Subject: Screwdriver for collaborative arms

Hello,

We supply tooling to machine builders, who fit it to collaborative arms in their assembly cells. They want a side-mounted electric screwdriver with its own tool changer, so that one arm can drive screws and then do other work. We expect to take 1,000 a year.

The tool picks steel screws, M1.6 to M6 and up to 50 mm long, from a feeder, carries them and drives them while the arm stands still. It needs 0.15 to 5 N m, up to 340 rpm, and 55 mm of bit travel at 100 mm/s. The push on the bit must be settable up to 25 N in any pose. A typical job is an M5 x 20 every ten seconds. Screws up to 35 mm long must be wholly inside the tool while the arm moves. If the bit meets a hand, it must stop before the force reaches 50 N.

The arm has an ISO 9409-1-50-4-M6 flange. It gives 24 V, 4.5 A and RS-485 through an 8-pole M8 connector. Bits are 1/4 inch hexagon, ISO 1173 form C, 25 mm long. With the changer and the bit drawn in, the tool may weigh 3 kg, be 350 mm long and 100 mm wide, and stand 150 mm out from the flange. An operator must be able to release it with one hand, without tools and with less than 50 N. Cells are dusty and sometimes splashed, so IP54.

We can pay about 2,500 euros each. We know that you mill, turn, cut and bend sheet, weld and assemble in house, and buy castings, forgings, mouldings, extrusions, sintered parts, springs, grinding, coatings and loaded circuit boards from regular suppliers.

Please tell us what you propose.

Regards

The designer's answer:

## What the numbers ask for

5 N m at 340 rpm would be 5 × 35.6 = 178 W, but the arm gives 24 × 4.5 = 108 W. Full speed is therefore for running down and full torque for the last second.

An M5 x 20 takes 25 turns, or 4.4 s at 340 rpm. Four bit strokes, out and in at the feeder and at the hole, add up to 2.6 s, with the last 5 mm of each way out at 20 mm/s. With the second of tightening, that leaves about 2 s of the ten for the arm.

Besides the tool's own weight, three loads reach the arm: 5 N m about the spindle, 25 N of push in work, and the push at which the tool stops itself.

## Moving the bit while the arm stands still

| Question | Chosen | Alternative, and why it loses |
|---|---|---|
| What moves 55 mm? | Motor, gear and shank together on a rail | A plain sliding spline under a fixed motor: 5 N m at 5 mm radius is 1,000 N, so at a friction of 0.1 it drags with 100 N, four times the push |
| What drives it? | 8 x 2 ball screw | A belt straight from a 16-tooth pulley: 36 N at 5.1 mm is 0.18 N m, against the small motor's 0.025 |
| How is torque read? | Reaction of the gearhead on strain gauges | Motor current: 0.15 N m at the bit is 0.006 N m at the motor, which gear friction hides |
| What is the housing? | Extruded shell between two caps | Milled from solid: 3.8 kg of bar for about a quarter of a kilo of shell, which the price won't bear |
| How does the changer lock? | Hook, wedge seats and wedge latch | A plain catch: 0.1 mm of play there swings the spindle by 0.17 mm |

The cross-section follows. A round lobe of 33 mm radius surrounds the spindle, and a wider one at the arm side holds rail, ball screw, feed motor and main board. The feed motor hangs beside the screw, so its 43 mm with encoder add nothing to the length.

## Spindle: torque and thrust part company

The motor gives 0.27 N m for seconds. Through a bought 26:1 planetary gearhead that is 7.0 N m before losses, and 9,500 rpm becomes 365. A standard gearhead also suits the price better than a special large motor.

The gearhead stands on a 7075 flexure. Windows leave four webs 3.9 x 1.2 mm, and at 5 N m each carries 5 / (4 × 0.0131) = 95 N sideways. Two 12 x 21 x 5 bearings in a quill take the thrust past gear and gauges. A sliding key joins gear and shank: 1,000 N on 7 × 1.2 mm is about 120 MPa, hence 42CrMo4 for the shank.

The rail takes the reaction. 5 N m across its 12 mm width is 417 N, shared by two blocks rated 2.84 kN each.

## Feed: a push that stays soft

The hardest case is driving upward: 25 N of push plus about 11 N of carriage weight. The motor's 0.025 N m through 16:24 pulleys and a 2 mm lead makes 118 N before losses, about 90 N after them. 100 mm/s asks 3,000 rpm of the screw and 4,500 of the motor.

A rigid nut would let the force shoot up before the motor stops. The nut therefore pushes the carriage through four springs, together 16 N/mm over 5 mm each way. A magnet on the nut bracket and a Hall sensor read their deflection, and an accelerometer takes out the weight. The trip at 36 N shorts both motors' phases. If the feed stops within 0.5 mm, the force ends at 36 + 0.5 × 16 = 44 N.

At 100 mm/s the carriage's 1.1 kg can add 0.1 × √(75,000 × 1.1) = 29 N on a hand of some 75 N/mm, which would make 73 N. Above 20 mm/s the controller therefore trips at 10 N, and the last 5 mm to screw and hole run at 20 mm/s.

Rubber stops lie 1 mm beyond each end of the stroke.

## Hook on, swing in, click

The tool hooks on a 4 mm rod and swings onto two wedge blocks 45 mm apart. Two springs press the latch out with 27 N, rising to 38 N at full release. At a friction of 0.15 the 10° catches pull with some 57 N and the hooks with as much. This 114 N at 22.5 mm holds 2.6 N m.

A push of 25 N acts 90 mm from the seats: 2.3 N m, so with the nose down they stay loaded. Driving upward, the tool's own weight adds about 1.4 N m, and the 44 N of a trip makes 4.0 N m; there hooks and catches must carry. So they must at 5 N m of tightening, which puts about 130 N on the catches. They lock themselves, because friction on both faces of the latch outweighs 10°.

The coupling bolts through a boss to a milled spine, so the thin shell carries none of this.

## What the main pieces are made from

| Pieces | Material | Process and what it asks |
|---|---|---|
| Shell | 6063-T6 | Extruded, constant 2 mm wall; ends milled for the lips of band and rear cap |
| Rear cap, saddle | PC-ABS | Moulded, with draft; double curves come free |
| Front cap, spine, end plates, carriage, nut bracket, boss | 6061-T6 | Milled; no tools to pay off at 1,000 a year |
| Nose, lid, quill, shank spacer | 6061-T6 | Turned |
| Both coupling halves | 7075-T6 | Milled, hard anodised against wear |
| Flexure | 7075-T6 | Turned, windows milled |
| Latch | Stainless 316 | Investment cast; sliding faces and wedges milled |
| Shank | 42CrMo4 | Turned, milled, journals ground |
| Bit holder, screw carrier | Stainless 303, brass sleeve | Turned; non-magnetic, so the bit's magnet is not shorted |
| Bellows; band, gasket, saddle seal; screw fix | Silicone; NBR; TPE | Moulded |
| Guide bushes | Phosphor bronze | Turned |
| Face plate, accent ring, cable guide | 5052-H32 | Laser cut; the guide is bent |
| End ring, bellows collar | Acetal | Turned |

Motors, gearhead, rail, ball screw, belt, bearings, bits and plugs are bought.

## Dust, splash and 4.5 A

A silicone bellows closes the nose round the moving quill. Its folds are 91.5 mm long and stack to 22.5, so 14 mm are in hand at full feed. NBR seals the housing joints, and a water-repellent disc lets the housing breathe.

The M8 contacts carry 1.5 A each. Three for each side of the supply make 4.5 A, and two remain for RS-485. Spring pins of 3 A, two for each side, cross the changer. Inside, the carriage's cables roll in a loop on a bent guide under the rear cap. No two plugs on the main board are alike.

## Building it and opening it

1. Rail to spine, then carriage, spindle, flexure and motor.
2. Sprung nut, ball screw, end plates, feed motor and belt.
3. Boards and cables. Run both axes open, balance the torque bridge and set both trips.
4. Rear cap, nose, shell, band and front cap.
5. Boss, saddle and coupling; then bellows, bit set and lid.

Lid, bit set and bellows come off by hand from the nose. The belt needs front cap, nose and rear cap off, and the main board the coupling and shell too; I accept that for a closed, cheap shell.

## Check against the brief

- **5 N m:** not yet shown, even for the second of tightening: the 7.0 N m before losses suffice if the gearhead passes on 71 %, which its maker's data must confirm. Continuous torque is not claimed.
- **0.15 N m:** to be tested; it is 3 % of the flexure's range, and the shaft seal's drag is not measured.
- **340 rpm:** met, 365.
- **55 mm at 100 mm/s:** met on the way in, as 20 W at 0.025 N m is 7,600 rpm against 4,500; missed on the way out after the first 50 mm, because the last 5 mm run at 20 mm/s to spare a hand. That makes 0.75 s instead of 0.55, and the buyer must say whether it will do.
- **25 N in any pose:** met for force, 90 N against 36; the weight correction is to be tested.
- **An M5 x 20 every ten seconds:** time met if the arm needs no more than 2 s, which is to be asked of the buyer; heat to be tested. The controller pauses at 80 °C in the winding.
- **35 mm screws inside:** met; an M5 head's underside sits 39 mm up the nose.
- **50 mm screws:** met with the nose held 11 to 16 mm off the work.
- **M1.6 to M6:** to be tested. The M5 set is worked out; other sizes need their own bit, carrier and screw fix, which are still to be drawn. Whether the fix holds a screw while the arm moves must be tried with each size.
- **Stop before 50 N:** to be tested; by estimate 10 + 8 + 29 = 47 N fast and 36 + (8 + 29) / 5 = 43 N slow. Whether seals and bellows set off the lower trip is to be tested too.
- **Flange, connector, supply and bits:** met: four M6 on a 50 mm circle, 8-pole M8, 3 × 1.5 = 4.5 A, 1/4 inch hexagon 25 long.
- **Mass:** met, 2.6 kg of 3.
- **Size:** met, 308.5 long, 86 wide, 128 out from the flange, against 350, 100 and 150.
- **Release with one hand under 50 N:** to be tested; the springs take 38 N, and friction on catches that have seated hard comes on top.
- **IP54:** to be tested.
- **2,500 euros:** not costed; prices for all pieces and the assembly time must be added up before release. The extruded shell, bought drives and tool-free milled parts serve it.

Weak spots: by the sums above, a wedge seat unloads when driving upward with the full 25 N (2.3 + 1.4 = 3.7 N m against 2.6), more so in a trip there, and at full torque (130 N on the catches against 57). Either the latch must pull harder, or the shift at the bit must be worked out, measured and found harmless. The feed has no brake, so only its motor holds it. If the 24 V goes with the nose down, the carriage would run out onto a hand, so a relay on the main board closes without power and shorts the feed motor's phases. The carriage can still creep out, and how fast is to be measured; if a hand can't get clear, the feed motor needs a brake. The 10 N trip lies in the controller alone; if that fails in a fast stroke, the trip at 36 N lets the force reach 73 N. The main board therefore needs a second comparator, not in the model yet, that trips at 10 N in fast strokes without the controller. Another need is missed: no sensor confirms that the latch is home. A tool that hangs only by its hooks can drop off the moving arm, some 2.5 kg of it, so before release a sensor must be added to read the latch, and the arm must wait for its signal over RS-485: on a hanging tool the latch springs out too, but the contacts are open. The sensor's place and leads are still to be worked out. The model doesn't yet have this sensor.

design.py (build123d, millimetres) builds the pieces and their assembly, and ends with product, the parts list, where each made piece names the folder of its shop programs. Its other words: bodies: what moves as one, the first standing still; joins: how the copies of a body hold; joints: a tree, each at 0 in the pose drawn; stops: copies that meet at the end of a range; couples: gears, screws, belts and cables; springs: their two ends; cables: drawn only; order: each copy with the way it comes from, and how far; show: about six seconds of the product at work; stands: false if it is held, hung or bolted down; mounted: what a wall, door or bench holds; slings: cloth or cord fast to two bodies; part_of: the larger machine; yearly: how many are made in a year; spec: the ratings, loads, sizes and flows of such a product; drives: what moves each axis; tools: tool points with their payload; unit: two parts of one bought reducer or screw; tolerances: datums, sizes and fits that matter, by piece. Part 1 of 4:

FILE: design.py
"""Side-mounted electric screwdriver for a collaborative arm, latched in the robot side of its tool changer.

The spindle is the z axis and the end of the nose lies on z = 0; the coupling looks to -x, its release button to -y.
Names that end in _X or _Z are stations in that frame. Turned sections are lists of (diameter, height).
"""
import functools
import math

from build123d import *


# ---- Threads and fits
PITCH = {2: 0.4, 2.5: 0.45, 3: 0.5, 4: 0.7, 5: 0.8, 6: 1}
CLEAR = {2: 2.4, 2.5: 2.9, 3: 3.4, 4: 4.5, 6: 6.6}
CAP_HEAD = {2.5: (4.5, 2), 3: (5.5, 2.5), 4: (7, 3)}  # ISO 4762: head, key
SUNK_HEAD_D = 9  # ISO 10642, M4
LEAD_IN = 0.4
TIGHT, EASY = -0.02, 0.02  # reamed holes for a pressed and for a sliding dowel

# ---- Housing: a wide lobe at the coupling and a round one about the spindle
LOBE_R, BACK_X = 33, -76.5
CORNER, CORNER_R = (-45.5, 8.5), 31
SHOULDER, SHOULDER_R = (-22, 30.5), 12.5
FLANK_R, CREASE_R = 107, 27
WALL = 2
FACE_Z, BAND_Z, SHELL_Z, GASKET_Z, CAP_Z, TOP_Z = 60, 73.5, 78.5, 228.5, 231.5, 308.5
REGISTER, REGISTER_L, BAND_LIP = 1.7, 3, 1.5  # both ends of the extrusion are milled out for the lips of band and rear cap
SEAL_BEAD, BEAD_INSETS = 0.35, (0.4, 1.3)  # ribs that band and gasket seal with
WINDOW_Z, WINDOW_D, WINDOW_L = 210, 3, WALL

# ---- Rear cap
CAP_TAPER, CROWN_R, CROWN_SLOPE, CROWN_X = 3.5, 15, 5.5, -58
SOFT_SHOULDER, SOFT_SHOULDER_R, SOFT_CREASE_R = (-28, 17.5), 25, 45  # the crease fades toward the crown
CAP_WALL, LIP_INSETS, LIP_L, LIP_DRAFT = 2.3, (REGISTER + 0.15, 3.7), 5, 0.1
CAP_POSTS = [(-57, -19), (-57, 19), (-16, -25), (-16, 25)]
CAP_POST_L, CAP_BOSS_D, CAP_BORES, INSERT_D, INSERT_L = 60, 7.6, (19.5, 14.5), 4, 6

# ---- Front cap and face plate
RIM_R, RIM_TAPER, COLLAR_D, COLLAR_H = 5, 9, 53.2, 1.5
PLATE_INSET, PLATE_T, PLATE_GAP, HORN_R = 7, 0.8, 0.15, 4
FRONT_FLOOR, FRONT_STEP, FRONT_WALL, FRONT_BOSS_D = 4.3, 7.8, 3, 9
FRONT_SCREWS = [(-57, -9), (-57, 9), (-25, -26), (-25, 26)]  # under the face plate

# ---- Nose, lid and end ring
NOSE_D, SEAM_Z, DOME_R = 49, 23, 18
RING_D, RING_BORE, RING_L, RING_EDGE = 27.5, 21, 6.5, 1.5
SNAP_D, SNAP_ROOT, SNAP_Z = 23.6, 22.9, (2.5, 5)
NOSE_BORE, LID_THREAD, LID_PITCH, LID_L, RELIEF_W = 42, 46, 1, 7, 2
LID_ROOM_D, LID_ROOM_Z = 39, 15
LID_NOTCH = (2, 1)  # width and depth of the notches in the spigot's rim
BELLOWS_Z, BEAD_SEAT, BEAD_LIP, BEAD_L = 33.5, 45.4, 43.4, 3  # the groove for the bellows, behind the lid's thread
NOSE_FLANGE_D, NOSE_FLANGE_T, NOSE_PILOT_D, NOSE_PILOT_L, NOSE_PCD = 60.5, 3, 46, 3, 55
NOSE_SEAL_Z, NOSE_SEAL_D, NOSE_SEAL_ROOT, NOSE_SEAL_CORD, NOSE_SEAL_W = 61.5, 46.5, 46.7, 1.5, 2

# ---- Coupling. Its pieces lie with x along the product's y, y toward the nose and z toward the arm
COUPLING_X, COUPLING_Z, COUPLING_D = -81, 153, 71
ACCENT_T, ACCENT_EDGE, SADDLE_WALL, SADDLE_DRAFT = 2, 0.2, 2.2, 0.25
GATE_POCKET_D, GATE_POCKET_DEPTH, GATE_POCKET_TAPER, GATE_LAND = 6, 0.8, 0.1, 0.7  # the stub of the saddle's gate stays clear of the accent ring
BOSS_D, SADDLE_SQUEEZE, SADDLE_LIP = 60, (0.3, 1.1), (59, 1.2)  # the seal is so much and so many times higher than its room
SCREW_SEAL, SCREW_SEAL_SEAT = (4.5, 1), (6.6, 0.75)  # O-rings round the coupling's screws
COUPLING_SCREWS = [(x, y) for x in (-10, 10) for y in (-11.5, 11.5)]
COUPLING_DOWELS = [(2, -12), (2, 12)]
PLUG_AT = 21.3  # the harness plugs in under the contact board; its plug passes boss and tool side
WIRE_SLOT, WIRE_SLOT_W, BUNG_W, BUNG_T, BUNG_BORE = [(-4, PLUG_AT), (4, PLUG_AT)], 7.5, 9.8, 3, 3.5
BREATHER_AT, BREATHER, BREATHER_BORE, AIR_WAY = (0, -22), (12, 2), 10, (6, 2)  # the housing breathes through the boss, away from the contacts
CUP_H, CUP_BORE, CUP_DEPTH, CUP_CHAMFER, RIM_GAP = 16.1, 64.6, 11.1, 1.8, 0.4
ARM_FACE, ARM_D, ARM_PILOT_D, ARM_PILOT_H, ARM_PCD, ARM_DOWEL = 13.6, 63.2, 31.48, 1.5, 50, 6  # ISO 9409-1-50-4-M6
ROD_AT, ROD_H, ROD_D, ROD_L, ROD_BOSS = 26, 5.5, 4, 40, (23, 14)
TILT, UNHOOK, SWING = 18, 3.7, 1.6  # the tool tips so far about the rod, slides so far off it, and is cut back so much to do it
# The tool sits on two wedge blocks, 45 mm apart between rod and latch; their four flanks of 45 degrees bear with 22 mm2 each
SEAT_H, SEAT_TO, SEAT_ROOT, SEAT_PLAY, TABLE_W, TABLE_PLAY = 8, 25.6, 13.3, 0.5, 8.4, (1, 0.5)
BUTTON_W, BUTTON_OUT, BUTTON_LOW, BUTTON_HIGH, BUTTON_CHAMFER, BUTTON_EDGE, NOTCH_CHAMFER = 14, 39.5, 1, 7.5, 1.3, 1, 1
LEDGE_AT, LEDGE_W, LEDGE_T, LEDGE_SET_BACK, LEDGE_MOUTH, CATCH, UNDERCUT_H, UNDERCUT_R = 25.5, 34, 3, 0.7, 2, 3.5, 6, 10
LATCH_W, LATCH_H, LATCH_BACK, LATCH_TRAVEL, LATCH_PLAY, LATCH_PIN, RAMP = 21.4, 8.2, 20, 4, 0.3, (-21, 3), 4.2
LATCH_TAIL, LATCH_UNDER, LATCH_OVER = 9, 0.1, 0.02  # the length of its guide, and its play to the boss and to the roof
# The slope of catches and ledge, and the travel in hand either way: it takes up 0.44 of scatter and wear, and leaves 1 mm of catch at the worst
WEDGE, TAKE_UP = 10, 2.5
LATCH_SPRING_Y, LATCH_SPRING_D, LATCH_SPRING_WIRE, LATCH_SPRING_COILS, LATCH_SPRING_L, LATCH_SPRING_FREE, LATCH_SEAT = 5.5, 4, 0.6, 21, 20, 30, 1
TOOL_D, TOOL_H, TOOL_SCREW_H = 64, 10.7, 6.5
HEAD_RELIEF_D, HEAD_RELIEF_H = 11, 4.5  # room for the heads of the arm's four M6 screws
HOOK_TIP, HOOK_W, HOOK_GAP, THROAT_PLAY = 27.4, 24, 10.1, 0.15
DOWEL_BLOCK_W, DOWEL_BLOCK_FROM, DOWEL_BLOCK_H = 10, 20, SEAT_H  # the cup's block for the arm's dowel; it fits between the hooks and sets the tool along the rod
KEY_W, KEY_FROM, KEY_H = 13, 19, 1.2  # the cup's block for the arm's socket
BAY_W, BAY_FROM, BAY_H, FLARE_FROM = 21, 15.4, 3, 27.5  # the contact bay
CONTACT_SIZE, CONTACT_AT, CONTACT_SCREW, CONTACT_WINDOW = (20, 14.6), 23, (7.5, 27.5), (13, 6.6)
PIN_AT, PIN_PITCH, PIN_H, PAD_SIZE, PAD_WINDOW = 26.2, 2.54, 3, (16, 10), (12, 6)
PIN_BLOCK = (3 * PIN_PITCH, 2 * PIN_PITCH, 1.8)
CONTACT_SEAL_WALL, CONTACT_SEAL_LIP, CONTACT_SEAL_SQUEEZE = 1.4, 0.5, 0.6  # the collar round the pins
CONTACT_GASKET_W, CONTACT_GASKET_T, CONTACT_GASKET_SEAT = 1.8, 1.5, 1  # the frame under the contact board
SMALL_BOARD_T, BOARD_T = 1, 1.6
TABLE_H = BAY_H + SMALL_BOARD_T + PIN_H
# Supply and RS-485 come from the arm's tool connector to an M8 socket, flush in the rear of the rim
ARM_SOCKET_AT, ARM_SOCKET_H, ARM_SOCKET_THREAD, ARM_SOCKET_PITCH, ARM_SOCKET_L, ARM_SOCKET_SEAT = 34, 7.4, 10, 0.75, 9, 12
ARM_LEAD_W, ARM_LEAD_FLOOR = 5, 8.5  # the channel for its leads, inside the table

# ---- Frame
PLATE_FIT, PLATE_EDGE = WALL + 0.6, 0.5  # the shell slides over the plates as it is extruded
FRONT_PLATE_Z, SPINE_Z, REAR_PLATE_Z, DECK_Z = 71, 80, 214, 226
SPINE_X, SPINE_T, SPINE_W, SPINE_WAIST, SPINE_PAD_L = -70, 9, 44, 36, 56
SPINE_SCREWS = [(SPINE_X + SPINE_T / 2, y) for y in (-14, 14)]
SPINE_DOWELS = [(SPINE_X + SPINE_T / 2, y) for y in (-7, 7)]
WIRE_HOLE_D, WIRE_GROOVE_DEPTH, GROMMET_BORE, GROMMET_LIP, ACCESS_D = 7, 3.5, 5.6, 9, 6.5
MOTOR_WAY_D, CABLE_ANGLE, TIE_HEAD_ANGLE, CABLE_NOTCH_D = 45, 215, 305, 9  # a notch each for the sensor cable and the head of its tie
DECK_THREAD, RING_FROM, RING_T = 7.5, -12, 6  # the rear plate is thinner round the motor
LEAD_HOLE, LEAD_MOUTH = (-55.5, -27.3), ((-61, -35.5), 4)  # the feed motor's leads slip out sideways, plugs and all
FRONT_WINDOWS = [((-46, -18), (-36, -30), 12), ((-47, 13), (-38, 16), 10)]  # lightening slots: ends, width
STOP_AT, STOP_D, STOP_DEPTH, STOP_H = (-46, 0), 6, 3, 1.5
HOME_AT, HOME_D, HOME_PITCH, HOME_L, HOME_GAP = (-46.5, 9.5), 5, 0.5, 18, 3
HOME_MAGNET = (3, 2)  # it works the switch 3 mm before the stroke ends
LOOP_X, LOOP_Y, LOOP_W, LOOP_H, LOOP_T, LOOP_FOOT = -58.5, -7, 15, 50, 1.5, 11.5  # the bent strip that the cable loop rolls on
LOOP_SCREWS, LOOP_TIES, LOOP_NOTCH, TIE_W, TIE_T, TIE_HEAD = [(-51, LOOP_Y - 4), (-51, LOOP_Y + 4)], (15, 21), 1.5, 2.5, 1, (3, 4.5)

# ---- Feed axis
STROKE, LEAD = 55, 2
RAIL_X, RAIL_L, RAIL_W, RAIL_H, RAIL_PITCH, RAIL_SEAT = -62, 132, 12, 8, 25, 3.5
RAIL_ROOM = 0.2  # the rail is pushed against one wall of its seat as it is screwed down; the other wall stands so far clear
RAIL_Z = (SPINE_Z + REAR_PLATE_Z) / 2
RAIL_SCREWS_Z = [RAIL_Z + k * RAIL_PITCH for k in range(-2, 3)]
BLOCKS_Z, BLOCK_H, BLOCK_W, BLOCK_L, BLOCK_HOLES = (156, 191.5), 13, 27, 34.7, (15, 20)
BLOCK_SCREWS = [(j * BLOCK_HOLES[1] / 2, z + k * BLOCK_HOLES[0] / 2) for z in BLOCKS_Z for j in (-1, 1) for k in (-1, 1)]
SCREW_X, SCREW_D, JOURNAL_D, DRIVE_D, DRIVE_FLAT = -33, 8, 6, 5, 2
FIXED_BEARING, FLOATING_BEARING, SHANK_BEARING = (6, 15, 5), (6, 13, 5), (12, 21, 5)  # 696, 686, 6801
FIXED_PROUD = 0.3  # the pair stands so far out of its seat, so that the retainer clamps the outer rings
RETAINER_Z = DECK_Z + FIXED_PROUD
FIXED_Z = RETAINER_Z - 2 * FIXED_BEARING[2]
BEARING_SHOULDER_D, SPACER_D, SPACER_L, LOCK_NUT_H = 12.5, 8.5, 3, 3
RETAINER_D, RETAINER_T, RETAINER_ARM, RETAINER_ANGLE, RETAINER_EAR = 20, 3, 11.5, 45, 7.5
RETAINER_SCREWS = [(SCREW_X + k * RETAINER_ARM * math.cos(math.radians(RETAINER_ANGLE)), k * RETAINER_ARM * math.sin(math.radians(RETAINER_ANGLE))) for k in (-1, 1)]
NUT_D, NUT_L, NUT_FLANGE, NUT_FLAT, NUT_FLANGE_T, NUT_PCD = 14, 16, 27, 18, 4, 21
NUT_SCREWS = [(NUT_PCD / 2 * math.sin(math.radians(a)), NUT_PCD / 2 * math.cos(math.radians(a))) for a in (30, 150, 210, 330)]
BELT_PITCH, BELT_W, BELT_TEETH, BELT_Z, MOTOR_TEETH, SCREW_TEETH = 2, 6, 45, 238, 16, 24
BELT_CENTRES, BELT_ANGLE = 24.87, 265.4
FEED_AT = (SCREW_X + BELT_CENTRES * math.cos(math.radians(BELT_ANGLE)), BELT_CENTRES * math.sin(math.radians(BELT_ANGLE)))
PULLEY_HUB, PULLEY_HUB_L, PULLEY_FACE = 13, 6, 7
PULLEY_MIDDLE = PULLEY_HUB_L + 1 + PULLEY_FACE / 2
FEED_Z, FEED_D, FEED_L, FEED_PILOT, FEED_PCD, TENSION = 223, 26, 36, 10, 19, 1
FEED_ENCODER = (22, 7)

# ---- Carriage and the sprung nut bracket
CARRIAGE_X = RAIL_X + BLOCK_H
SHELF_Z, SHELF_T, SHELF_D, SHELF_SIDES, SHELF_TO, SHELF_FILLET = 137.5, 7.5, 50, (-28, 15.5), -24, 3.5
SHELF_TOP = SHELF_Z + SHELF_T
SHELF_EAR = (-39, 24.5)  # for a guide pin; beside it the main board's tall parts have a free lane
UPRIGHT_T, UPRIGHT_SIDE, UPRIGHT_TOP, DATUM_H, SCREW_WAY_D, HEAD_SINK = 5, -14.5, 211.5, 2, 9.5, 3.3
GUIDE_Y, GUIDE_D, GUIDE_L, GUIDE_HEAD, GUIDE_PLAY, BUSH_D, FLOAT = 19, 5, 30, (9, 2), 0.2, 7, 5
BRACKET_W, BRACKET_T, BRACKET_ENDS, BRACKET_TAPER, EAR_T, EAR_FROM = 17, 8, (-27, 24.5), (12, 9), 4, 13.8
SPRING_D, SPRING_WIRE, SPRING_COILS, SPRING_FREE = 9.4, 1, 4.25, 18.2  # the four give 16 N/mm, 80 N over the float
SPRING_L = (GUIDE_L - EAR_T) / 2
BRACKET_Z = SHELF_TOP + (GUIDE_L - BRACKET_T) / 2
# A bar magnet lies along the feed, north pole to the rear. Its middle passes the Hall sensor at 36 N, where the field is steepest and zero at any air gap
FORCE_MAGNET, MAGNET_AT, MAGNET_SINK, HALL_OFFSET = (3, 10), (5.4, -24.3), 3, 2.2
MAGNET_Z = SHELF_TOP + SPRING_L + EAR_T - MAGNET_SINK

# ---- Spindle
QUILL_Z, QUILL_D, QUILL_BORE, QUILL_FLANGE_D, QUILL_FLANGE_T = 94, 25, 18.5, 28, 2.5
QUILL_NIP = 0.04  # the flexure's recess is so much shallower than the flange, so that its screws clamp the quill to the shelf
FLEXURE_RECESS = QUILL_FLANGE_T - QUILL_NIP
SHANK_BEARINGS_Z, SHANK_SPACER_D, SHANK_RELIEF = (101, 140), 14.5, 11.7
SHANK_SEAL, SEAL_LAND = (12, 21, 4), 11.9
FLEXURE_FOOT, FLEXURE_HEAD, FLEXURE_H, FLEXURE_FOOT_D, FLEXURE_HEAD_D, FLEXURE_TUBE = 6, 5, 24, 48, 42, 27.4
FLEXURE_WINDOW = (15.6, 11, 3.5)  # width, height, corner: they leave four webs 3.9 x 1.2, which give 1 mV/V at 5 N m
FLEXURE_WINDOW_Z = (FLEXURE_FOOT + FLEXURE_H - FLEXURE_HEAD) / 2
FLEXURE_PCD, FLEXURE_DOWEL_ANGLE, GEAR_ACCESS_D = 42, 22.5, 6
FLEXURE_DOWEL = (FLEXURE_PCD / 2 * math.cos(math.radians(FLEXURE_DOWEL_ANGLE)), FLEXURE_PCD / 2 * math.sin(math.radians(FLEXURE_DOWEL_ANGLE)))
GAUGE = (3.6, 6, 0.15)
GEAR_Z = SHELF_TOP + FLEXURE_H
GEAR_D, GEAR_L, GEAR_PILOT, GEAR_PCD, GEAR_SHAFT, GEAR_SHAFT_L, GEAR_RATIO = 42, 50, 25, 35, 10, 18, 26
GEAR_NECK = 19  # the length of its two output bearings
MOTOR_D, MOTOR_L, MOTOR_ENCODER, TIE_Z, ENCODER_TIE_Z, ENCODER_TIE_ANGLE = 40, 52, (24, 9), 258, 273.5, 200
MOTOR_Z = GEAR_Z + GEAR_L
KEY, KEY_Z = (3, 10), 159  # DIN 6885 A 3 x 3 x 10
SHANK_Z, SHANK_HEX, SHANK_HEX_L, SHANK_HEAD_D, SHANK_TOP, SOCKET_DEPTH, SOCKET_PLAY, KEYWAY_DEPTH = 76.5, 10, 14, 17, 166, 18, 0.1, 14
SHANK_CLIP, SCREW_CLIP = (11.5, 1, 3.3, 1.8), (5.7, 0.7, 2.7, 1.3)  # DIN 471: groove, thickness, lug, width
COLLAR_Z, BELLOWS_COLLAR_D, BELLOWS_COLLAR_L, CUFF_Z, CUFF_D, CUFF_L = 92, 29, 43, 130, 27.4, 3
COLLAR_BORE, COLLAR_MOUTH, COLLAR_MOUTH_L, CUFF_BORE = QUILL_D + 0.1, 26.4, 1.8, 26.4
COLLAR_SEAL, COLLAR_SEAL_Z, COLLAR_SEAL_ROOT, COLLAR_SEAL_W = (22, 2), 126, 22.2, 2.65  # an O-ring on the quill seals the collar and holds it
COLLAR_SEAT, COLLAR_SEAT_W, COLLAR_SEAT_RAMP = 25.5, 2, 0.6  # the shallow seat in the collar that it snaps into
# The folds are 91.5 long and stack to 22.5, so that 14 mm is in hand at full feed
BELLOWS_D, BELLOWS_BORE, BELLOWS_WALL, BELLOWS_FLANKS, KNUCKLE_R = 40.8, 30.8, 0.65, 25, 0.25  # diameters over the folds' corners

# ---- Bit set, here for M5 socket head screws
HOLDER_Z, HOLDER_D, HOLDER_L, HOLDER_HEAD_L, HOLDER_BORE, HOLDER_SPIGOT = 50, 19, 40, 19, 14, 17
HOLDER_NECK, HOLDER_FLATS = (15.8, 2, 5.5), (17, 9, 17)  # size, from, to
CORE_Z, POST_THREAD, POST_THREAD_L, POST_ROOT, POST_TO = 56, 11, 7, 9.4, 9.5
BIT_Z, BIT_HEX, BIT_L, BIT_HEX_L, BIT_TIP = 41.5, 6.35, 25, 11, 4  # ISO 1173 C 6.3
BIT_PILOT, SHANK_PILOT, HEX_PLAY = 6.5, 10.3, 0.08
CARRIER_Z, CARRIER_D, CARRIER_L, CARRIER_NOSE, CARRIER_NECK, CARRIER_FLATS, CARRIER_BORE = 44, 13.8, 21, (9, 5), (7.8, 2.15), 8, 6
CARRIER_THREAD_L = 10
CARRIER_RING, CARRIER_RING_SEAT = (13.5, 1), (15.4, 6.5, 1.5)  # its friction keeps the carrier's setting: root, height, width
FIX_Z, FIX_D, FIX_L, FIX_TIP, FIX_CONE, FIX_SLIT = 39, 13.3, 12, 10.2, 6, (1, 4.5)
FIX_BORE, FIX_BEAD = 8.7, 8.1
FIX_GRIP, FIX_MOUTH = 8, 8.7  # an ISO 4762 M5 head is 8.28 to 8.5 across, and spreads the fingers

# ---- Boards. Sockets: name of the plug, x and z of its middle
BOARD_X, BOARD_Y, BOARD_W, BOARD_TOP = -36, 31, 36, 252
BOARD_SCREWS_X, BOARD_SCREWS_Z = (-46, -33), (75.5, 220)
MAIN_SOCKETS = {"supply": (-45, 93), "spindle": (-45.5, 245.5), "feed": (-30, 245.5), "feed encoder": (-45, 230.5), "spindle encoder": (-29.5, 230.5),
                "home": (HOME_AT[0], 237.5), "sensor": (-36.5, 237.5), "light": (-28, 206)}
PLUGS = {"Supply": (15.6, 4.4, 10, 14), "Spindle": (12.6, 5, 10, 7), "Feed": (9.9, 5.7, 7, 3), "Encoder": (13.2, 4.2, 4, 3.3), "Feed encoder": (12, 4.2, 4, 3.3),
         "Status": (9.5, 4.2, 4, 3.3), "Signal": (8.2, 4.2, 4, 3.3), "Home": (7, 4.2, 4, 3.3), "Contact": (11, 5, 5.5, 2.5)}  # width, depth, height, plug beyond it
SUPPLY_PEGS, SUPPLY_LATCH = (2.35, 0.3), (4, 2.6)  # Micro-Fit 43650-0400
RELAY_AT, RELAY = (-46, 195), (6, 10, 5.7)  # x and z of its middle; it stands in the free lane beside the carriage's ear
SENSOR_X, SENSOR_SIZE, SENSOR_SCREW = -35, (32, 38), 7.5
SENSOR_WIRES, BRIDGE_WIRES_H, CABLE_WIRES_H = 13.5, 15.5, 32.5  # its soldered wires stand 3 mm beside the nut bracket's way
LIGHT_X, LIGHT_Z, LIGHT_SIZE, LIGHT_SCREW = 27, 203, (14, 22.5), (4, 223)

LOW = (Align.CENTER, Align.CENTER, Align.MIN)
HIGH = (Align.CENTER, Align.CENTER, Align.MAX)


# ---------------------------------------------------------------- Features
def drilled(d, depth):
    Cylinder(d / 2, depth, align=HIGH, mode=Mode.SUBTRACT)


def seat(d, depth, lead_in=LEAD_IN):
    """A bore with a lead-in at its mouth."""
    drilled(d, depth)
    Cone(d / 2, d / 2 + lead_in, lead_in, align=HIGH, mode=Mode.SUBTRACT)


def tapped(size, depth):
    """A blind thread, drilled three pitches deeper."""
    drilled(size - PITCH[size], depth + 3 * PITCH[size])
    drilled(size, depth)


def reamed(d, depth):
    """A blind dowel hole; its pilot runs on under the reamer."""
    drilled(round(d) - 0.2, depth + 0.6)
    seat(d, depth, 0.3)


def on_top(points, z):
    return Locations(*[(x, y, z) for x, y in points])


def from_below(points, z=0):
    return Locations(*[Location((x, y, z), (180, 0, 0)) for x, y in points])


def polar(radius, angle):
    return radius * math.cos(math.radians(angle)), radius * math.sin(math.radians(angle))


def ring_of(pcd, first=0):
    """Four places on a bolt circle."""
    return [polar(pcd / 2, first + a) for a in range(0, 360, 90)]


def section(*points):
    """The half section of a round piece. A third number is the radius of the arc that leads to its point, + if the arc turns left."""
    with BuildSketch(Plane.XZ) as half:
        with BuildLine():
            for a, b in zip(points, points[1:] + points[:1]):
                if len(b) > 2:
                    RadiusArc((a[0] / 2, a[1]), (b[0] / 2, b[1]), -b[2])
                else:
                    Line((a[0] / 2, a[1]), (b[0] / 2, b[1]))
        make_face()
    return half.sketch


def groove(root, z, width, top=100):
    """A square groove between two diameters."""
    revolve(section((root, z), (top, z), (top, z + width), (root, z + width)), mode=Mode.SUBTRACT)


def tube(outside, bore, length, edge=0):
    """The section of a sleeve, chamfered all round."""
    if not edge:
        return section((bore, 0), (outside, 0), (outside, length), (bore, length))
    return section((bore, edge), (bore + 2 * edge, 0), (outside - 2 * edge, 0), (outside, edge), (outside, length - edge),
                   (outside - 2 * edge, length), (bore + 2 * edge, length), (bore, length - edge))


def slot(a, b, width):
    with BuildSketch() as shape:
        SlotCenterPoint(((a[0] + b[0]) / 2, (a[1] + b[1]) / 2), b, width)
    return shape.sketch


def patch(x0, x1, y0, y1, radius=0):
    with BuildSketch() as shape:
        with Locations(((x0 + x1) / 2, (y0 + y1) / 2)):
            RectangleRounded(x1 - x0, y1 - y0, radius) if radius else Rectangle(x1 - x0, y1 - y0)
    return shape.sketch


def both_halves(half, side=1):
    """The corners of a shape that is symmetric about the y axis; side -1 turns it to the rear."""
    return [(side * x, side * y) for x, y in half + [(-x, y) for x, y in half[::-1]]]


def vee(a, b, tip, depth, way=1):
    """Cuts a groove of 90 degrees with round ends, its root from a to b at the height tip; it opens upward, or downward if way is -1."""
    run = Vector(b) - Vector(a)
    with Locations(*[Location((*end, tip), (90 - 90 * way, 0, 0)) for end in (a, b)]):
        Cone(0, depth, depth, align=LOW, mode=Mode.SUBTRACT)
    with BuildSketch(Plane(origin=(*a, tip), x_dir=Vector(0, 0, way).cross(run), z_dir=run)) as notch:
        Polygon((0, 0), (depth, depth), (-depth, depth), align=None)
    extrude(notch.sketch, amount=run.length, dir=run.normalized(), mode=Mode.SUBTRACT)


def layer(shape, z0, z1, mode=Mode.ADD):
    """Adds or cuts a flat shape between two heights."""
    extrude(shape.moved(Location((0, 0, z0))), amount=z1 - z0, dir=(0, 0, 1), mode=mode)


def bridge(a, ra, b, rb, radius):
    """The centre of the arc that touches two circles: round both, or in the hollow between them if its radius is negative."""
    da, db, span = abs(radius - ra), abs(radius - rb), (b - a).length
    along, way = (da**2 - db**2 + span**2) / (2 * span), (b - a) / span
    return a + way * along + Vector(way.Y, -way.X) * math.copysign(math.sqrt(da**2 - along**2), radius)


@functools.cache
def outline(inset=0.0, fade=0.0):
    """The housing's section, so far inside its skin. fade: 0 on the shell, 1 at the crown of the rear cap."""
    corner, lobe = Vector(CORNER), Vector(0, 0)
    shoulder = Vector(SHOULDER) * (1 - fade) + Vector(SOFT_SHOULDER) * fade
    shoulder_r = SHOULDER_R * (1 - fade) + SOFT_SHOULDER_R * fade
    crease_r = CREASE_R * (1 - fade) + SOFT_CREASE_R * fade
    arcs = [(corner, CORNER_R), (bridge(corner, CORNER_R, shoulder, shoulder_r, FLANK_R), FLANK_R), (shoulder, shoulder_r),
            (bridge(shoulder, shoulder_r, lobe, LOBE_R, -crease_r), -crease_r), (lobe, LOBE_R)]
    normals = [Vector(-1, 0), *((b - a) / (ra - rb) for (a, ra), (b, rb) in zip(arcs, arcs[1:])), Vector(1, 0)]
    rim = [[c + n.normalized() * (r - inset) for n in (m, m + k, k)] for (c, r), m, k in zip(arcs, normals, normals[1:])]
    flip = lambda p: Vector(p.X, -p.Y)
    with BuildSketch() as shape:
        with BuildLine():
            Line(flip(rim[0][0]), rim[0][0])
            for points in rim[:-1]:
                ThreePointArc(*points)
            ThreePointArc(rim[-1][0], rim[-1][2], flip(rim[-1][0]))
            for points in rim[-2::-1]:
                ThreePointArc(*map(flip, points[::-1]))
        make_face()
    return shape.sketch


@functools.cache
def hoop(outer, inner):
    """The band of the housing's section between two insets."""
    with BuildSketch() as shape:
        add(outline(outer))
        add(outline(inner), mode=Mode.SUBTRACT)
    return shape.sketch


# ---------------------------------------------------------------- Housing
def make_shell():
    length, lead_in = GASKET_Z - SHELL_Z, 0.3
    with BuildPart() as shell:
        extrude(hoop(0, WALL), amount=length, dir=(0, 0, 1))
        for end, way in (0, 1), (length, -1):
            layer(outline(REGISTER), *sorted((end, end + way * REGISTER_L)), Mode.SUBTRACT)
            extrude(outline(REGISTER - lead_in).moved(Location((0, 0, end))), amount=lead_in, dir=(0, 0, way), taper=45, mode=Mode.SUBTRACT)
        with Locations(Location((BACK_X - 1, 0, COUPLING_Z - SHELL_Z), (0, -90, 0))):
            drilled(BOSS_D + 0.4, 20)
        with Locations(Location((LOBE_R, 0, WINDOW_Z - SHELL_Z), (0, 90, 0))):
            drilled(WINDOW_D, 2 * WALL)
    return shell.part


def seal_ring(height, inner):
    with BuildPart() as ring:
        layer(hoop(0, inner), 0, height)
        layer(hoop(*BEAD_INSETS), -SEAL_BEAD, height + SEAL_BEAD)
    return ring.part


def make_band():
    """It hugs the front plate, and its lip centres the shell."""
    height = SHELL_Z - BAND_Z
    with BuildPart() as band:
        add(seal_ring(height, PLATE_FIT))
        layer(hoop(REGISTER, PLATE_FIT), height, height + BAND_LIP)
    return band.part


def make_cap_gasket():
    return seal_ring(CAP_Z - GASKET_Z, LIP_INSETS[0])


@functools.cache
def cap_body(room=False):
    """The rear cap as a solid, or the room in it: tapered walls that roll over into a sloping crown."""
    first, wall = (LIP_INSETS[1], CAP_WALL) if room else (0, 0)
    side = TOP_Z - CAP_Z - CROWN_R
    rows = [(side * k / 10, first + (CAP_TAPER + wall - first) * k / 10) for k in range(11)]
    for angle in map(math.radians, (20, 38, 54, 68, 80, 90)):
        rows.append((side + (CROWN_R - wall) * math.sin(angle), CAP_TAPER + 0.6 * math.sin(angle) + CROWN_R - (CROWN_R - wall) * math.cos(angle)))
    with BuildPart() as body:
        sections = []
        for z, inset in rows:
            fade = min(z / (side + CROWN_R - wall), 1)
            sections.append(outline(inset, fade).moved(Location((CROWN_X, 0, z), (0, CROWN_SLOPE * fade, 0)) * Location((-CROWN_X, 0, 0))))
        loft(sections)
    return body.part


def cap_lip():
    outer, inner = LIP_INSETS
    with BuildPart() as lip:
        loft([outline(outer), outline(outer + LIP_DRAFT).moved(Location((0, 0, -LIP_L)))])
        loft([outline(inner), outline(inner - LIP_DRAFT).moved(Location((0, 0, -LIP_L)))], mode=Mode.SUBTRACT)
    return lip.part


def cap_bosses():
    """Cored bosses under the crown for the threaded inserts; each ends inside the crown's wall."""
    foot = DECK_Z + CAP_POST_L - CAP_Z
    with BuildPart() as bosses:
        with on_top(CAP_POSTS, foot):
            Cone(CAP_BOSS_D / 2, CAP_BOSS_D / 2 + 0.3, 25, align=LOW)
        add(cap_body().moved(Location((0, 0, -CAP_WALL / 2))), mode=Mode.INTERSECT)
        for x, y in CAP_POSTS:
            with Locations((x, y, foot)):
                Cone(INSERT_D / 2, INSERT_D / 2 - 0.15, CAP_BORES[x > SHOULDER[0]], align=LOW, mode=Mode.SUBTRACT)
    return bosses.part


def make_rear_cap():
    with BuildPart() as cap:
        add(cap_body())
        add(cap_body(room=True), mode=Mode.SUBTRACT)
        add(cap_lip())
        add(cap_bosses())
    return cap.part


@functools.cache
def face_outline(gap=0.0):
    """The face plate, which stops in two horns at the nose collar; with a gap, its recess."""
    with BuildSketch() as shape:
        add(outline(PLATE_INSET - gap))
        Circle(COLLAR_D / 2 + 2 * PLATE_GAP - gap, mode=Mode.SUBTRACT)
        fillet(shape.vertices().group_by(Axis.X)[-1], HORN_R + gap)
    return shape.sketch


def make_face_plate():
    with BuildPart() as plate:
        layer(face_outline(), 0, PLATE_T)
    return plate.part


def make_front_cap():
    height, boss = BAND_Z - FACE_Z, FRONT_PLATE_Z - FACE_Z
    with BuildPart() as cap:
        extrude(outline().moved(Location((0, 0, height))), amount=height, dir=(0, 0, -1), taper=RIM_TAPER)
        fillet(cap.edges().group_by(Axis.Z)[0], RIM_R)
        revolve(section((0, -COLLAR_H), (COLLAR_D - 2 * COLLAR_H, -COLLAR_H), (COLLAR_D, 0, COLLAR_H), (COLLAR_D, 1), (0, 1)))
        layer(face_outline(PLATE_GAP), 0, PLATE_T, Mode.SUBTRACT)
        layer(outline(WALL), FRONT_STEP, height, Mode.SUBTRACT)
        layer(outline(FRONT_WALL), FRONT_FLOOR, height, Mode.SUBTRACT)
        with on_top(FRONT_SCREWS, FRONT_FLOOR):
            Cylinder(FRONT_BOSS_D / 2, boss - FRONT_FLOOR, align=LOW)
        with Locations((0, 0, FRONT_FLOOR)):
            seat(NOSE_D + 0.06, FRONT_FLOOR + COLLAR_H, 0.8)  # the nose's O-ring passes this lead-in
        with from_below(FRONT_SCREWS, PLATE_T):
            CounterSinkHole(CLEAR[4] / 2, SUNK_HEAD_D / 2 + 0.1, counter_sink_angle=90)
    return cap.part


def make_nose():
    flange = FRONT_PLATE_Z - SEAM_Z
    under, top, bead = flange - NOSE_FLANGE_T, flange + NOSE_PILOT_L, BELLOWS_Z - SEAM_Z
    with BuildPart() as nose:
        revolve(section((LID_THREAD, 0), (NOSE_D - 0.4, 0), (NOSE_D, 0.2), (NOSE_D, under), (NOSE_FLANGE_D, under), (NOSE_FLANGE_D, flange),
                        (NOSE_PILOT_D - 0.04, flange), (NOSE_PILOT_D - 0.04, top - LEAD_IN), (NOSE_PILOT_D - 0.04 - 2 * LEAD_IN, top),
                        (NOSE_BORE + 1, top), (NOSE_BORE, top - 0.5), (NOSE_BORE, bead + BEAD_L), (BEAD_LIP, bead + BEAD_L), (BEAD_LIP, LID_L + RELIEF_W),
                        (LID_THREAD, LID_L + RELIEF_W)))
        groove(NOSE_BORE, LID_L, RELIEF_W, LID_THREAD + 0.3)  # thread relief
        groove(NOSE_BORE, bead, BEAD_L, BEAD_SEAT)
        groove(NOSE_SEAL_ROOT, NOSE_SEAL_Z - SEAM_Z - NOSE_SEAL_W / 2, NOSE_SEAL_W)
        with on_top(ring_of(NOSE_PCD, 45), flange):
            drilled(CLEAR[2.5], NOSE_FLANGE_T)
    return nose.part


def lid_blank():
    """The dome at the end of the nose, as turned; its heights count from the end of the nose."""
    foot, top = SNAP_Z[0], SEAM_Z + LID_L
    with BuildPart() as lid:
        revolve(section((RING_BORE, foot), (SNAP_D - 1, foot), (SNAP_D, foot + 0.8), (SNAP_D, RING_L), (RING_D, RING_L), (NOSE_D, SEAM_Z - 0.2, DOME_R),
                        (NOSE_D - 0.4, SEAM_Z), (LID_THREAD, SEAM_Z), (LID_THREAD, top - 0.6), (LID_THREAD - 1.2, top),
                        (LID_ROOM_D, top), (LID_ROOM_D, LID_ROOM_Z), (RING_BORE + 2, LID_ROOM_Z), (RING_BORE, LID_ROOM_Z - 1)))
        groove(SNAP_ROOT, SNAP_Z[1], RING_L - SNAP_Z[1])
        groove(LID_THREAD - 1.6, SEAM_Z, RELIEF_W)
    return lid.part


def make_lid():
    width, depth = LID_NOTCH
    with BuildPart() as lid:
        add(lid_blank())
        layer(patch(-width / 2, width / 2, -SNAP_D, SNAP_D), SNAP_Z[0], SNAP_Z[0] + depth, Mode.SUBTRACT)
    return lid.part


def make_end_ring():
    lip = SNAP_ROOT + 0.1
    with BuildPart() as ring:
        revolve(section((RING_BORE, 0.6), (RING_BORE + 1.2, 0, 0.6), (RING_D - 2 * RING_EDGE, 0), (RING_D, RING_EDGE, RING_EDGE), (RING_D, RING_L - 0.6),
                        (RING_D - 1.2, RING_L, 0.6), (lip + 0.8, RING_L), (lip, RING_L - 0.7), (lip, SNAP_Z[0]), (RING_BORE, SNAP_Z[0])))
        groove(RING_BORE, SNAP_Z[0], SNAP_Z[1] - SNAP_Z[0] + 0.05, SNAP_D + 0.05)
    return ring.part


def make_light_window():
    d = WINDOW_D - 0.05
    with BuildPart() as window:
        revolve(section((0, 0), (d - 0.6, 0), (d, 0.3), (d, WINDOW_L), (0, WINDOW_L)))
    return window.part


# ---------------------------------------------------------------- Coupling
COUPLING = Plane(origin=(COUPLING_X, 0, COUPLING_Z), x_dir=(0, 1, 0), z_dir=(-1, 0, 0)).location


def shell_from_coupling(sunk=0.0, stretch=1):
    """The solid of the shell as the coupling's pieces meet it; sunk and stretched away from the accent ring, it shapes a seal that is still free."""
    with BuildPart() as body:
        layer(outline(), SHELL_Z, GASKET_Z)
    shell = body.part.moved(COUPLING.inverse())
    if stretch == 1:
        return shell
    return shell.transform_geometry(Matrix([[1, 0, 0, 0], [0, 1, 0, 0], [0, 0, stretch, (stretch - 1) * ACCENT_T - sunk], [0, 0, 0, 1]]))


def gate_pocket():
    """In the inner edge of the saddle's rim; the land outside it hides it."""
    with BuildPart() as pocket:
        with Locations(((COUPLING_D - GATE_POCKET_D) / 2 - GATE_LAND, 0, -ACCENT_T)):
            Cone(GATE_POCKET_D / 2 - GATE_POCKET_TAPER, GATE_POCKET_D / 2, GATE_POCKET_DEPTH, align=HIGH)
    return pocket.part


def make_saddle():
    bore, deep = COUPLING_D - 2 * SADDLE_WALL, -ACCENT_T - 22
    with BuildPart() as saddle:
        revolve(section((bore, -ACCENT_T), (bore + 2 * SADDLE_DRAFT, deep), (COUPLING_D - 2 * SADDLE_DRAFT, deep), (COUPLING_D, -ACCENT_T)))
        add(shell_from_coupling(), mode=Mode.SUBTRACT)
        add(gate_pocket(), mode=Mode.SUBTRACT)
    return saddle.part


def make_saddle_seal():
    """Its end bears on the shell and its lip on the boss."""
    (lip, high), bore, outside = SADDLE_LIP, BOSS_D + 1, COUPLING_D - 2 * SADDLE_WALL - 0.2
    with BuildPart() as seal:
        revolve(section((lip, -ACCENT_T), (lip, -ACCENT_T - high), (bore, -ACCENT_T - high - 0.8), (bore, -25), (outside, -25), (outside, -ACCENT_T)))
        add(shell_from_coupling(*SADDLE_SQUEEZE), mode=Mode.SUBTRACT)
    return seal.part


def make_accent_ring():
    with BuildPart() as ring:
        revolve(tube(COUPLING_D, BOSS_D + 0.2, ACCENT_T, ACCENT_EDGE))
    return ring.part


def boss_blank():
    with BuildPart() as boss:
        Cylinder(BOSS_D / 2, SPINE_X - COUPLING_X, align=HIGH)
        chamfer(boss.edges().filter_by(GeomType.CIRCLE), LEAD_IN)
    return boss.part


def air_way():
    """From the breather along the boss's inner face into the housing."""
    return slot(BREATHER_AT, (BREATHER_AT[0], -BOSS_D / 2 - 1), AIR_WAY[0])


def make_boss():
    thick = SPINE_X - COUPLING_X
    with BuildPart() as boss:
        add(boss_blank())
        layer(slot(*WIRE_SLOT, WIRE_SLOT_W), -thick, 0, Mode.SUBTRACT)
        with Locations(*COUPLING_SCREWS):
            drilled(CLEAR[4], thick)
        with Locations(*COUPLING_DOWELS):
            seat(4 + TIGHT, thick, 0.3)
        with from_below(COUPLING_SCREWS, -thick):
            drilled(*SCREW_SEAL_SEAT)
        with Locations(BREATHER_AT):
            seat(*BREATHER, 0.3)
            drilled(BREATHER_BORE, thick)
        layer(air_way(), -thick, AIR_WAY[1] - thick, Mode.SUBTRACT)
    return boss.part


def bung_outline():
    with BuildSketch() as shape:
        add(slot(*WIRE_SLOT, BUNG_W))
        with Locations(WIRE_SLOT[1]):
            Circle(BUNG_BORE / 2, mode=Mode.SUBTRACT)
    return shape.sketch


def make_wire_bung():
    """Closed-cell foam that closes round the leads. A knife slit leads to its hole"""
    with BuildPart() as bung:
        layer(bung_outline(), 0, BUNG_T)
    return bung.part


def tool_outline():
    """The tool side in plan: a disc, flat at the latch, with a tongue for the rod."""
    side = ROD_BOSS[0] - SWING - 0.3
    with BuildSketch() as shape:
        Circle(TOOL_D / 2)
        with Locations((-SWING, 0)):
            Circle(TOOL_D / 2, mode=Mode.INTERSECT)
        add(patch(0.2 - LEDGE_AT, side, -TOOL_D, TOOL_D), mode=Mode.INTERSECT)
        add(patch(0, HOOK_TIP, -HOOK_W / 2, HOOK_W / 2, 2))
        fillet([v for v in shape.vertices() if abs(v.X - side) < 0.01], 3.2)
    return shape.sketch


def bay(width, start, side=1):
    """A pocket that runs out at the rim in a flared mouth."""
    half = [(width / 2, start), (width / 2, FLARE_FROM), (width / 2 + 8, FLARE_FROM + 8), (width / 2 + 8, TOOL_D)]
    with BuildSketch() as shape:
        Polygon(*both_halves(half, side), align=None)
        fillet(shape.vertices().filter_by(lambda v: abs(v.Y) < start + 0.01), 2.5)
    return shape.sketch


def ledge_relief():
    """The step that lets the tool swing in past the cup's ledge and its round corners."""
    flat = LEDGE_SET_BACK - LEDGE_AT
    half = [(flat, LATCH_W / 2 + 2), (flat + 2, ARM_PCD / 2), (flat - 8, ARM_PCD / 2)]
    with BuildSketch() as shape:
        Polygon(*half, *[(x, -y) for x, y in half[::-1]], align=None)
    return shape.sketch


def tool_pockets():
    """Pockets in the face that looks to the arm, each with the height of its floor."""
    heads, (beside, under) = ring_of(ARM_PCD, 45), TABLE_PLAY
    ways = [((x, y), (1.6 * x, 1.6 * y)) for x, y in heads] + [((x, y), (x + 2 * UNHOOK, y)) for x, y in heads if x > 0]
    return [*[(slot(*way, HEAD_RELIEF_D), HEAD_RELIEF_H) for way in ways], (bay(BAY_W, BAY_FROM), BAY_H), (bay(BAY_W, KEY_FROM - 1.3, -1), 0),
            (patch(-TABLE_W / 2 - beside, TABLE_W / 2 + beside, -KEY_FROM - 4, BAY_FROM + 4), TABLE_H - under),
            (patch(DOWEL_BLOCK_FROM - 0.5, TOOL_D, -HOOK_GAP / 2, HOOK_GAP / 2, 2.1), ROD_H), (ledge_relief(), LEDGE_T)]


def seat_end(side):
    """Beyond and behind its flanks the tool side is cut down, clear of the corners between wedge block and cup."""
    back, far = SEAT_ROOT + 2, SEAT_ROOT + 9
    with BuildSketch() as shape:
        Polygon(*both_halves([(back, SEAT_TO), (back, KEY_FROM), (far, KEY_FROM), (far, TOOL_D)], side), align=None)
    return shape.sketch


def flanks(beside, to):
    """The roots of the four grooves that leave the seat's flanks, so far beside the bay's wall, and their height."""
    x = BAY_W / 2 + beside
    return [((j * x, k * to), (j * x, k * (KEY_FROM - 0.1))) for j in (-1, 1) for k in (-1, 1)], SEAT_H + beside

def latch_pockets():
    """Pockets in the back of the tool side for the latch, its tail and its two springs, each with its depth."""
    end, half, back = LATCH_SPRING_L - LATCH_BACK - LATCH_SEAT, LATCH_SPRING_D / 2 + 0.3, LATCH_TRAVEL + 1.3 - LATCH_BACK
    body, tail = LATCH_W / 2 + LATCH_PLAY, LATCH_SPRING_Y - half + LATCH_PLAY
    return [(patch(-TOOL_D, back, -body, body, 2.1), LATCH_H + LATCH_OVER), (patch(-LATCH_BACK, back + LATCH_TAIL - 0.5, -tail, tail, 1.6), LATCH_H + LATCH_OVER),
            *[(patch(-LATCH_BACK, end, y - half, y + half, 1.1), 2 * half) for y in (-LATCH_SPRING_Y, LATCH_SPRING_Y)]]


def contact_window(wider=0.0):
    w, h = (size / 2 + wider for size in CONTACT_WINDOW)
    return patch(-w, w, PLUG_AT - h, PLUG_AT + h, 2.2 + wider)


def contact_gasket_outline():
    with BuildSketch() as shape:
        add(contact_window(CONTACT_GASKET_W - 0.1))
        add(contact_window(), mode=Mode.SUBTRACT)
    return shape.sketch


def make_contact_gasket():
    """Closed-cell foam, which the contact board squeezes by a third"""
    with BuildPart() as gasket:
        layer(contact_gasket_outline(), 0, CONTACT_GASKET_T)
    return gasket.part


def make_contact_seal():
    """A soft collar, stretched over the pin block. Its foot bears on the contact board, and its lip on the pad board all round the lands"""
    (x, y), foot = (size / 2 - 0.05 for size in PIN_BLOCK[:2]), PIN_BLOCK[2]
    wall, top = CONTACT_SEAL_WALL, PIN_H + CONTACT_SEAL_SQUEEZE
    rim = lambda w: patch(-x - w, x + w, -y - w, y + w, 0.5 + w)
    with BuildPart() as seal:
        layer(rim(wall), 0, foot)
        loft([rim(wall).moved(Location((0, 0, foot))), rim(CONTACT_SEAL_LIP).moved(Location((0, 0, top)))], ruled=True)
        layer(rim(0), 0, top, Mode.SUBTRACT)
    return seal.part


CONTACT_SCREWS = [(k * CONTACT_SCREW[0], CONTACT_SCREW[1]) for k in (-1, 1)]
TOOL_FLANKS, CUP_FLANKS = flanks(-0.6, SEAT_TO + 2), flanks(SEAT_ROOT + 0.1 - BAY_W / 2, SEAT_TO + 0.3)
THROAT = (ROD_AT - ROD_D / 2 - THROAT_PLAY, ROD_H - ROD_D / 2 - THROAT_PLAY, ROD_H + ROD_D / 2)  # floor, lower lip, and the upper lip that bears on the rod


def make_tool_side():
    roots, tip = TOOL_FLANKS
    with BuildPart() as plate:
        layer(tool_outline(), 0, TOOL_H)
        for shape, floor in tool_pockets():
            layer(shape, floor, TOOL_H, Mode.SUBTRACT)
        for shape, depth in latch_pockets():
            layer(shape, 0, depth, Mode.SUBTRACT)
        layer(patch(THROAT[0], TOOL_D, -HOOK_W, HOOK_W), *THROAT[1:], Mode.SUBTRACT)
        layer(contact_window(), 0, BAY_H, Mode.SUBTRACT)
        layer(contact_window(CONTACT_GASKET_W), BAY_H - CONTACT_GASKET_SEAT, BAY_H, Mode.SUBTRACT)
        for side in (-1, 1):
            layer(seat_end(side), SEAT_H - SEAT_PLAY, TOOL_H, Mode.SUBTRACT)
        for a, b in roots:
            vee(a, b, tip, 4)
        with on_top(COUPLING_SCREWS, TOOL_H):
            CounterBoreHole(CLEAR[4] / 2, 3.75, TOOL_H - TOOL_SCREW_H)
        with on_top(CONTACT_SCREWS, BAY_H):
            drilled(2, BAY_H)
        with Locations((LATCH_PIN[0], 0, TOOL_H)):
            seat(LATCH_PIN[1] + TIGHT, TOOL_H, 0.3)
        with from_below(COUPLING_DOWELS):
            seat(4 + EASY, TOOL_H, 0.3)
    return plate.part


CATCH_TIP, CATCH_ROOT = -LEDGE_AT - CATCH, TAKE_UP + LATCH_PLAY - LEDGE_AT
LEDGE = Location((-LEDGE_AT, 0, LEDGE_T), (0, WEDGE, 0))  # the sloping face on which the catches bear


def spring_seats():
    half = LATCH_SPRING_D / 2 + 0.3
    return [patch(-LATCH_BACK - LATCH_SEAT, -LATCH_BACK, y - half, y + half) for y in (-LATCH_SPRING_Y, LATCH_SPRING_Y)], 2 * half


def latch_blank(stock=0.0):
    """The latch as cast, with so much left on its top, its underside and its wedges."""
    slope, low, high = math.tan(math.radians(WEDGE)), LATCH_UNDER - stock, LATCH_H + stock
    tip, root = (LEDGE_T - (x + LEDGE_AT) * slope for x in (CATCH_TIP, CATCH_ROOT))
    (seats, wide), (pin, d) = spring_seats(), LATCH_PIN
    with BuildPart() as latch:
        with Locations((-BUTTON_OUT, 0, BUTTON_LOW)):
            Box(BUTTON_OUT - LATCH_BACK, BUTTON_W, BUTTON_HIGH - BUTTON_LOW, align=(Align.MIN, Align.CENTER, Align.MIN))
        chamfer(latch.edges().filter_by(Axis.X), BUTTON_CHAMFER)
        fillet(latch.edges().group_by(Axis.X)[0], BUTTON_EDGE)
        with BuildSketch(Plane.XZ):
            Polygon((-LATCH_BACK, low), (-LATCH_BACK, high), (CATCH_TIP + RAMP + stock, high), (CATCH_TIP, LATCH_H - RAMP),  # a ramp of 45 degrees
                    (CATCH_TIP, tip - stock), (CATCH_ROOT, root - stock), (CATCH_ROOT, low), align=None)
        extrude(amount=LATCH_W / 2, both=True)
        layer(patch(-LATCH_BACK, LATCH_TAIL - LATCH_BACK, wide / 2 - LATCH_SPRING_Y, LATCH_SPRING_Y - wide / 2), low, high)
        for shape in seats:
            layer(shape, low, wide, Mode.SUBTRACT)
        layer(slot((pin - LATCH_TRAVEL + 0.15, 0), (pin + TAKE_UP - 0.15, 0), d + 0.3), low, high, Mode.SUBTRACT)
    return latch.part


def make_latch():
    """The release button and its two catches: the cup's ledge pushes their ramps back as the tool swings in, and their wedges, which lock themselves,
    then draw the tool onto its seat. The tail rides on the boss and keeps the latch from cocking."""
    return latch_blank()


def cup_room():
    """The inside of the robot side in plan, less the ledge and the bosses of the rod."""
    x, y = ROD_BOSS
    with BuildSketch() as room:
        Circle(CUP_BORE / 2)
        for shape in patch(-CUP_BORE, -LEDGE_AT, -CUP_BORE, CUP_BORE), patch(x, CUP_BORE, y, CUP_BORE), patch(x, CUP_BORE, -CUP_BORE, -y):
            add(shape, mode=Mode.SUBTRACT)
        fillet(room.vertices().filter_by(lambda v: abs(math.hypot(v.X, v.Y) - CUP_BORE / 2) < 0.01), 2.2)
        fillet(room.vertices().filter_by(lambda v: abs(v.X - x) + abs(abs(v.Y) - y) < 0.01), 2.2)
    return room.sketch


def wedge_block(side):
    """A wedge block in plan, its corners cut off for the heads of the arm's screws."""
    half = [(SEAT_ROOT - 2, KEY_FROM), (SEAT_ROOT, KEY_FROM + 2), (SEAT_ROOT, CUP_BORE)]
    with BuildSketch() as shape:
        Polygon(*both_halves(half, side), align=None)
    return shape.sketch


def cup_levels():
    """The floors of the cup, each with its depth. On them stand the block for the arm's socket, the table with the stand of the contact pad,
    the two wedge blocks and the block for the arm's dowel."""
    key, table, stand, dowel = KEY_W / 2, TABLE_W / 2, BAY_W / 2 - 1.1, DOWEL_BLOCK_W / 2
    blocks = [([patch(-key, key, -CUP_BORE, -KEY_FROM)], TABLE_H),
              ([patch(-table, table, -KEY_FROM, PIN_AT), patch(-stand, stand, KEY_FROM, CUP_BORE, 2.5)], SEAT_H),
              ([wedge_block(-1), wedge_block(1), patch(DOWEL_BLOCK_FROM, CUP_BORE + 5, -dowel, dowel, 2.5)], CUP_DEPTH)]
    levels = [(cup_room(), KEY_H)]
    for shapes, depth in blocks:
        with BuildSketch() as floor:
            add(levels[-1][0])
            old = [v.center() for v in floor.vertices()]
            for shape in shapes:
                add(shape, mode=Mode.SUBTRACT)
            corners = [v for v in floor.vertices() if abs(abs(v.X) - table) < 0.01 or math.hypot(v.X, v.Y) > CUP_BORE / 2 - 0.01]
            fillet([v for v in corners if all((v.center() - p).length > 0.01 for p in old)], 2.2)
        levels.append((floor.sketch, depth))
    return levels


def pad_recess():
    return patch(-PAD_SIZE[0] / 2 - 0.1, PAD_SIZE[0] / 2 + 0.1, PIN_AT - PAD_SIZE[1] / 2 - 0.6, PIN_AT + PAD_SIZE[1] / 2 - 0.4, 2.1)


def pad_window():
    return patch(-PAD_WINDOW[0] / 2, PAD_WINDOW[0] / 2, PIN_AT - PAD_WINDOW[1] / 2 - 0.5, PIN_AT + PAD_WINDOW[1] / 2 - 0.5, 2.1)


def lead_channel():
    return slot((0, ARM_SOCKET_L + ARM_LEAD_W / 2 - ARM_SOCKET_AT), (0, PIN_AT - 1), ARM_LEAD_W)


def undercut():
    """The slot under the ledge, on the ledge's slope."""
    x, y = UNDERCUT_R - CATCH - TAKE_UP - 0.3, LEDGE_W / 2 - UNDERCUT_R + 2.5
    return (x, -y), (x, y), 2 * UNDERCUT_R


def rim_chamfers():
    """The lead-in of the ledge and the broken corners of the button's notch: the ends of each groove's root, and its height."""
    beside, ledge = 0.6, LATCH_W / 2 + 1
    notch = BUTTON_W / 2 + 0.3 - beside
    return [((beside - LEDGE_AT, -ledge), (beside - LEDGE_AT, ledge), RIM_GAP + LEDGE_MOUTH + beside),
            *[((-COUPLING_D / 2 - 1, y), (1 - LEDGE_AT, y), RIM_GAP + NOTCH_CHAMFER + beside) for y in (-notch, notch)]]


def cup_blank():
    with BuildPart() as cup:
        revolve(section((0, RIM_GAP), (COUPLING_D - 0.6, RIM_GAP), (COUPLING_D, RIM_GAP + 0.3), (COUPLING_D, CUP_H - CUP_CHAMFER),
                        (COUPLING_D - 2 * CUP_CHAMFER, CUP_H), (0, CUP_H)))
    return cup.part


def make_robot_side():
    roots, tip = CUP_FLANKS
    with BuildPart() as cup:
        add(cup_blank())
        for shape, depth in cup_levels():
            layer(shape, 0, depth, Mode.SUBTRACT)
        for a, b in roots:
            vee(a, b, tip, 3, -1)
        layer(patch(-COUPLING_D, -LEDGE_AT, -BUTTON_W / 2 - 0.3, BUTTON_W / 2 + 0.3), 0, BUTTON_HIGH + 0.5, Mode.SUBTRACT)  # notch for the button
        for a, b, root in rim_chamfers():
            vee(a, b, root, root, -1)
        extrude(slot(*undercut()).moved(LEDGE), amount=UNDERCUT_H, mode=Mode.SUBTRACT)
        layer(pad_recess(), 0, TABLE_H + SMALL_BOARD_T, Mode.SUBTRACT)
        layer(pad_window(), 0, CUP_H, Mode.SUBTRACT)
        with Locations(Location((ROD_AT, 0, 0), (0, -TILT, 0))):  # the rim falls away where the tool tips over the rod
            Box(COUPLING_D, COUPLING_D, 10, align=HIGH, mode=Mode.SUBTRACT)
        with Locations((0, 0, CUP_H)):  # ISO 9409-1-50-4-M6: recess, pilot, screws and dowel
            seat(ARM_D, CUP_H - ARM_FACE)
        with Locations((0, 0, ARM_FACE)):
            Cylinder(ARM_PILOT_D / 2, ARM_PILOT_H, align=LOW)
        with on_top(ring_of(ARM_PCD, 45), ARM_FACE):
            drilled(CLEAR[6], ARM_FACE - CUP_DEPTH)
        with Locations((ARM_PCD / 2, 0, ARM_FACE)):
            seat(ARM_DOWEL, ARM_FACE - DOWEL_BLOCK_H, 0.3)
        layer(lead_channel(), ARM_LEAD_FLOOR, CUP_H, Mode.SUBTRACT)
        with Locations(Location((0, -ARM_SOCKET_AT, ARM_SOCKET_H), (90, 0, 0))):
            Cylinder(ARM_SOCKET_SEAT / 2, 3, align=LOW, mode=Mode.SUBTRACT)
            drilled(ARM_SOCKET_THREAD, ARM_SOCKET_L + 1.5)
            drilled(ARM_SOCKET_THREAD - 0.7, ARM_SOCKET_AT - KEY_FROM - 1.5)
        with Locations(Location((ROD_AT, 0, ROD_H), (90, 0, 0))):
            Cylinder((ROD_D + TIGHT) / 2, COUPLING_D, mode=Mode.SUBTRACT)
    return cup.part


# ---------------------------------------------------------------- Frame
def plate_outline(light=False):
    """An end plate, with a flat for the main board; the rear one has another for the light."""
    with BuildSketch() as shape:
        add(outline(PLATE_FIT))
        add(patch(BACK_X, BOARD_X + BOARD_W / 2 + 14, BOARD_Y, 2 * BOARD_Y), mode=Mode.SUBTRACT)
        if light:
            add(patch(LIGHT_X, 2 * LIGHT_X, -LOBE_R, LOBE_R), mode=Mode.SUBTRACT)
    return shape.sketch


def board_threads(z):
    with Locations(*[Location((x, BOARD_Y, z), (-90, 0, 0)) for x in BOARD_SCREWS_X]):
        tapped(2.5, 6)
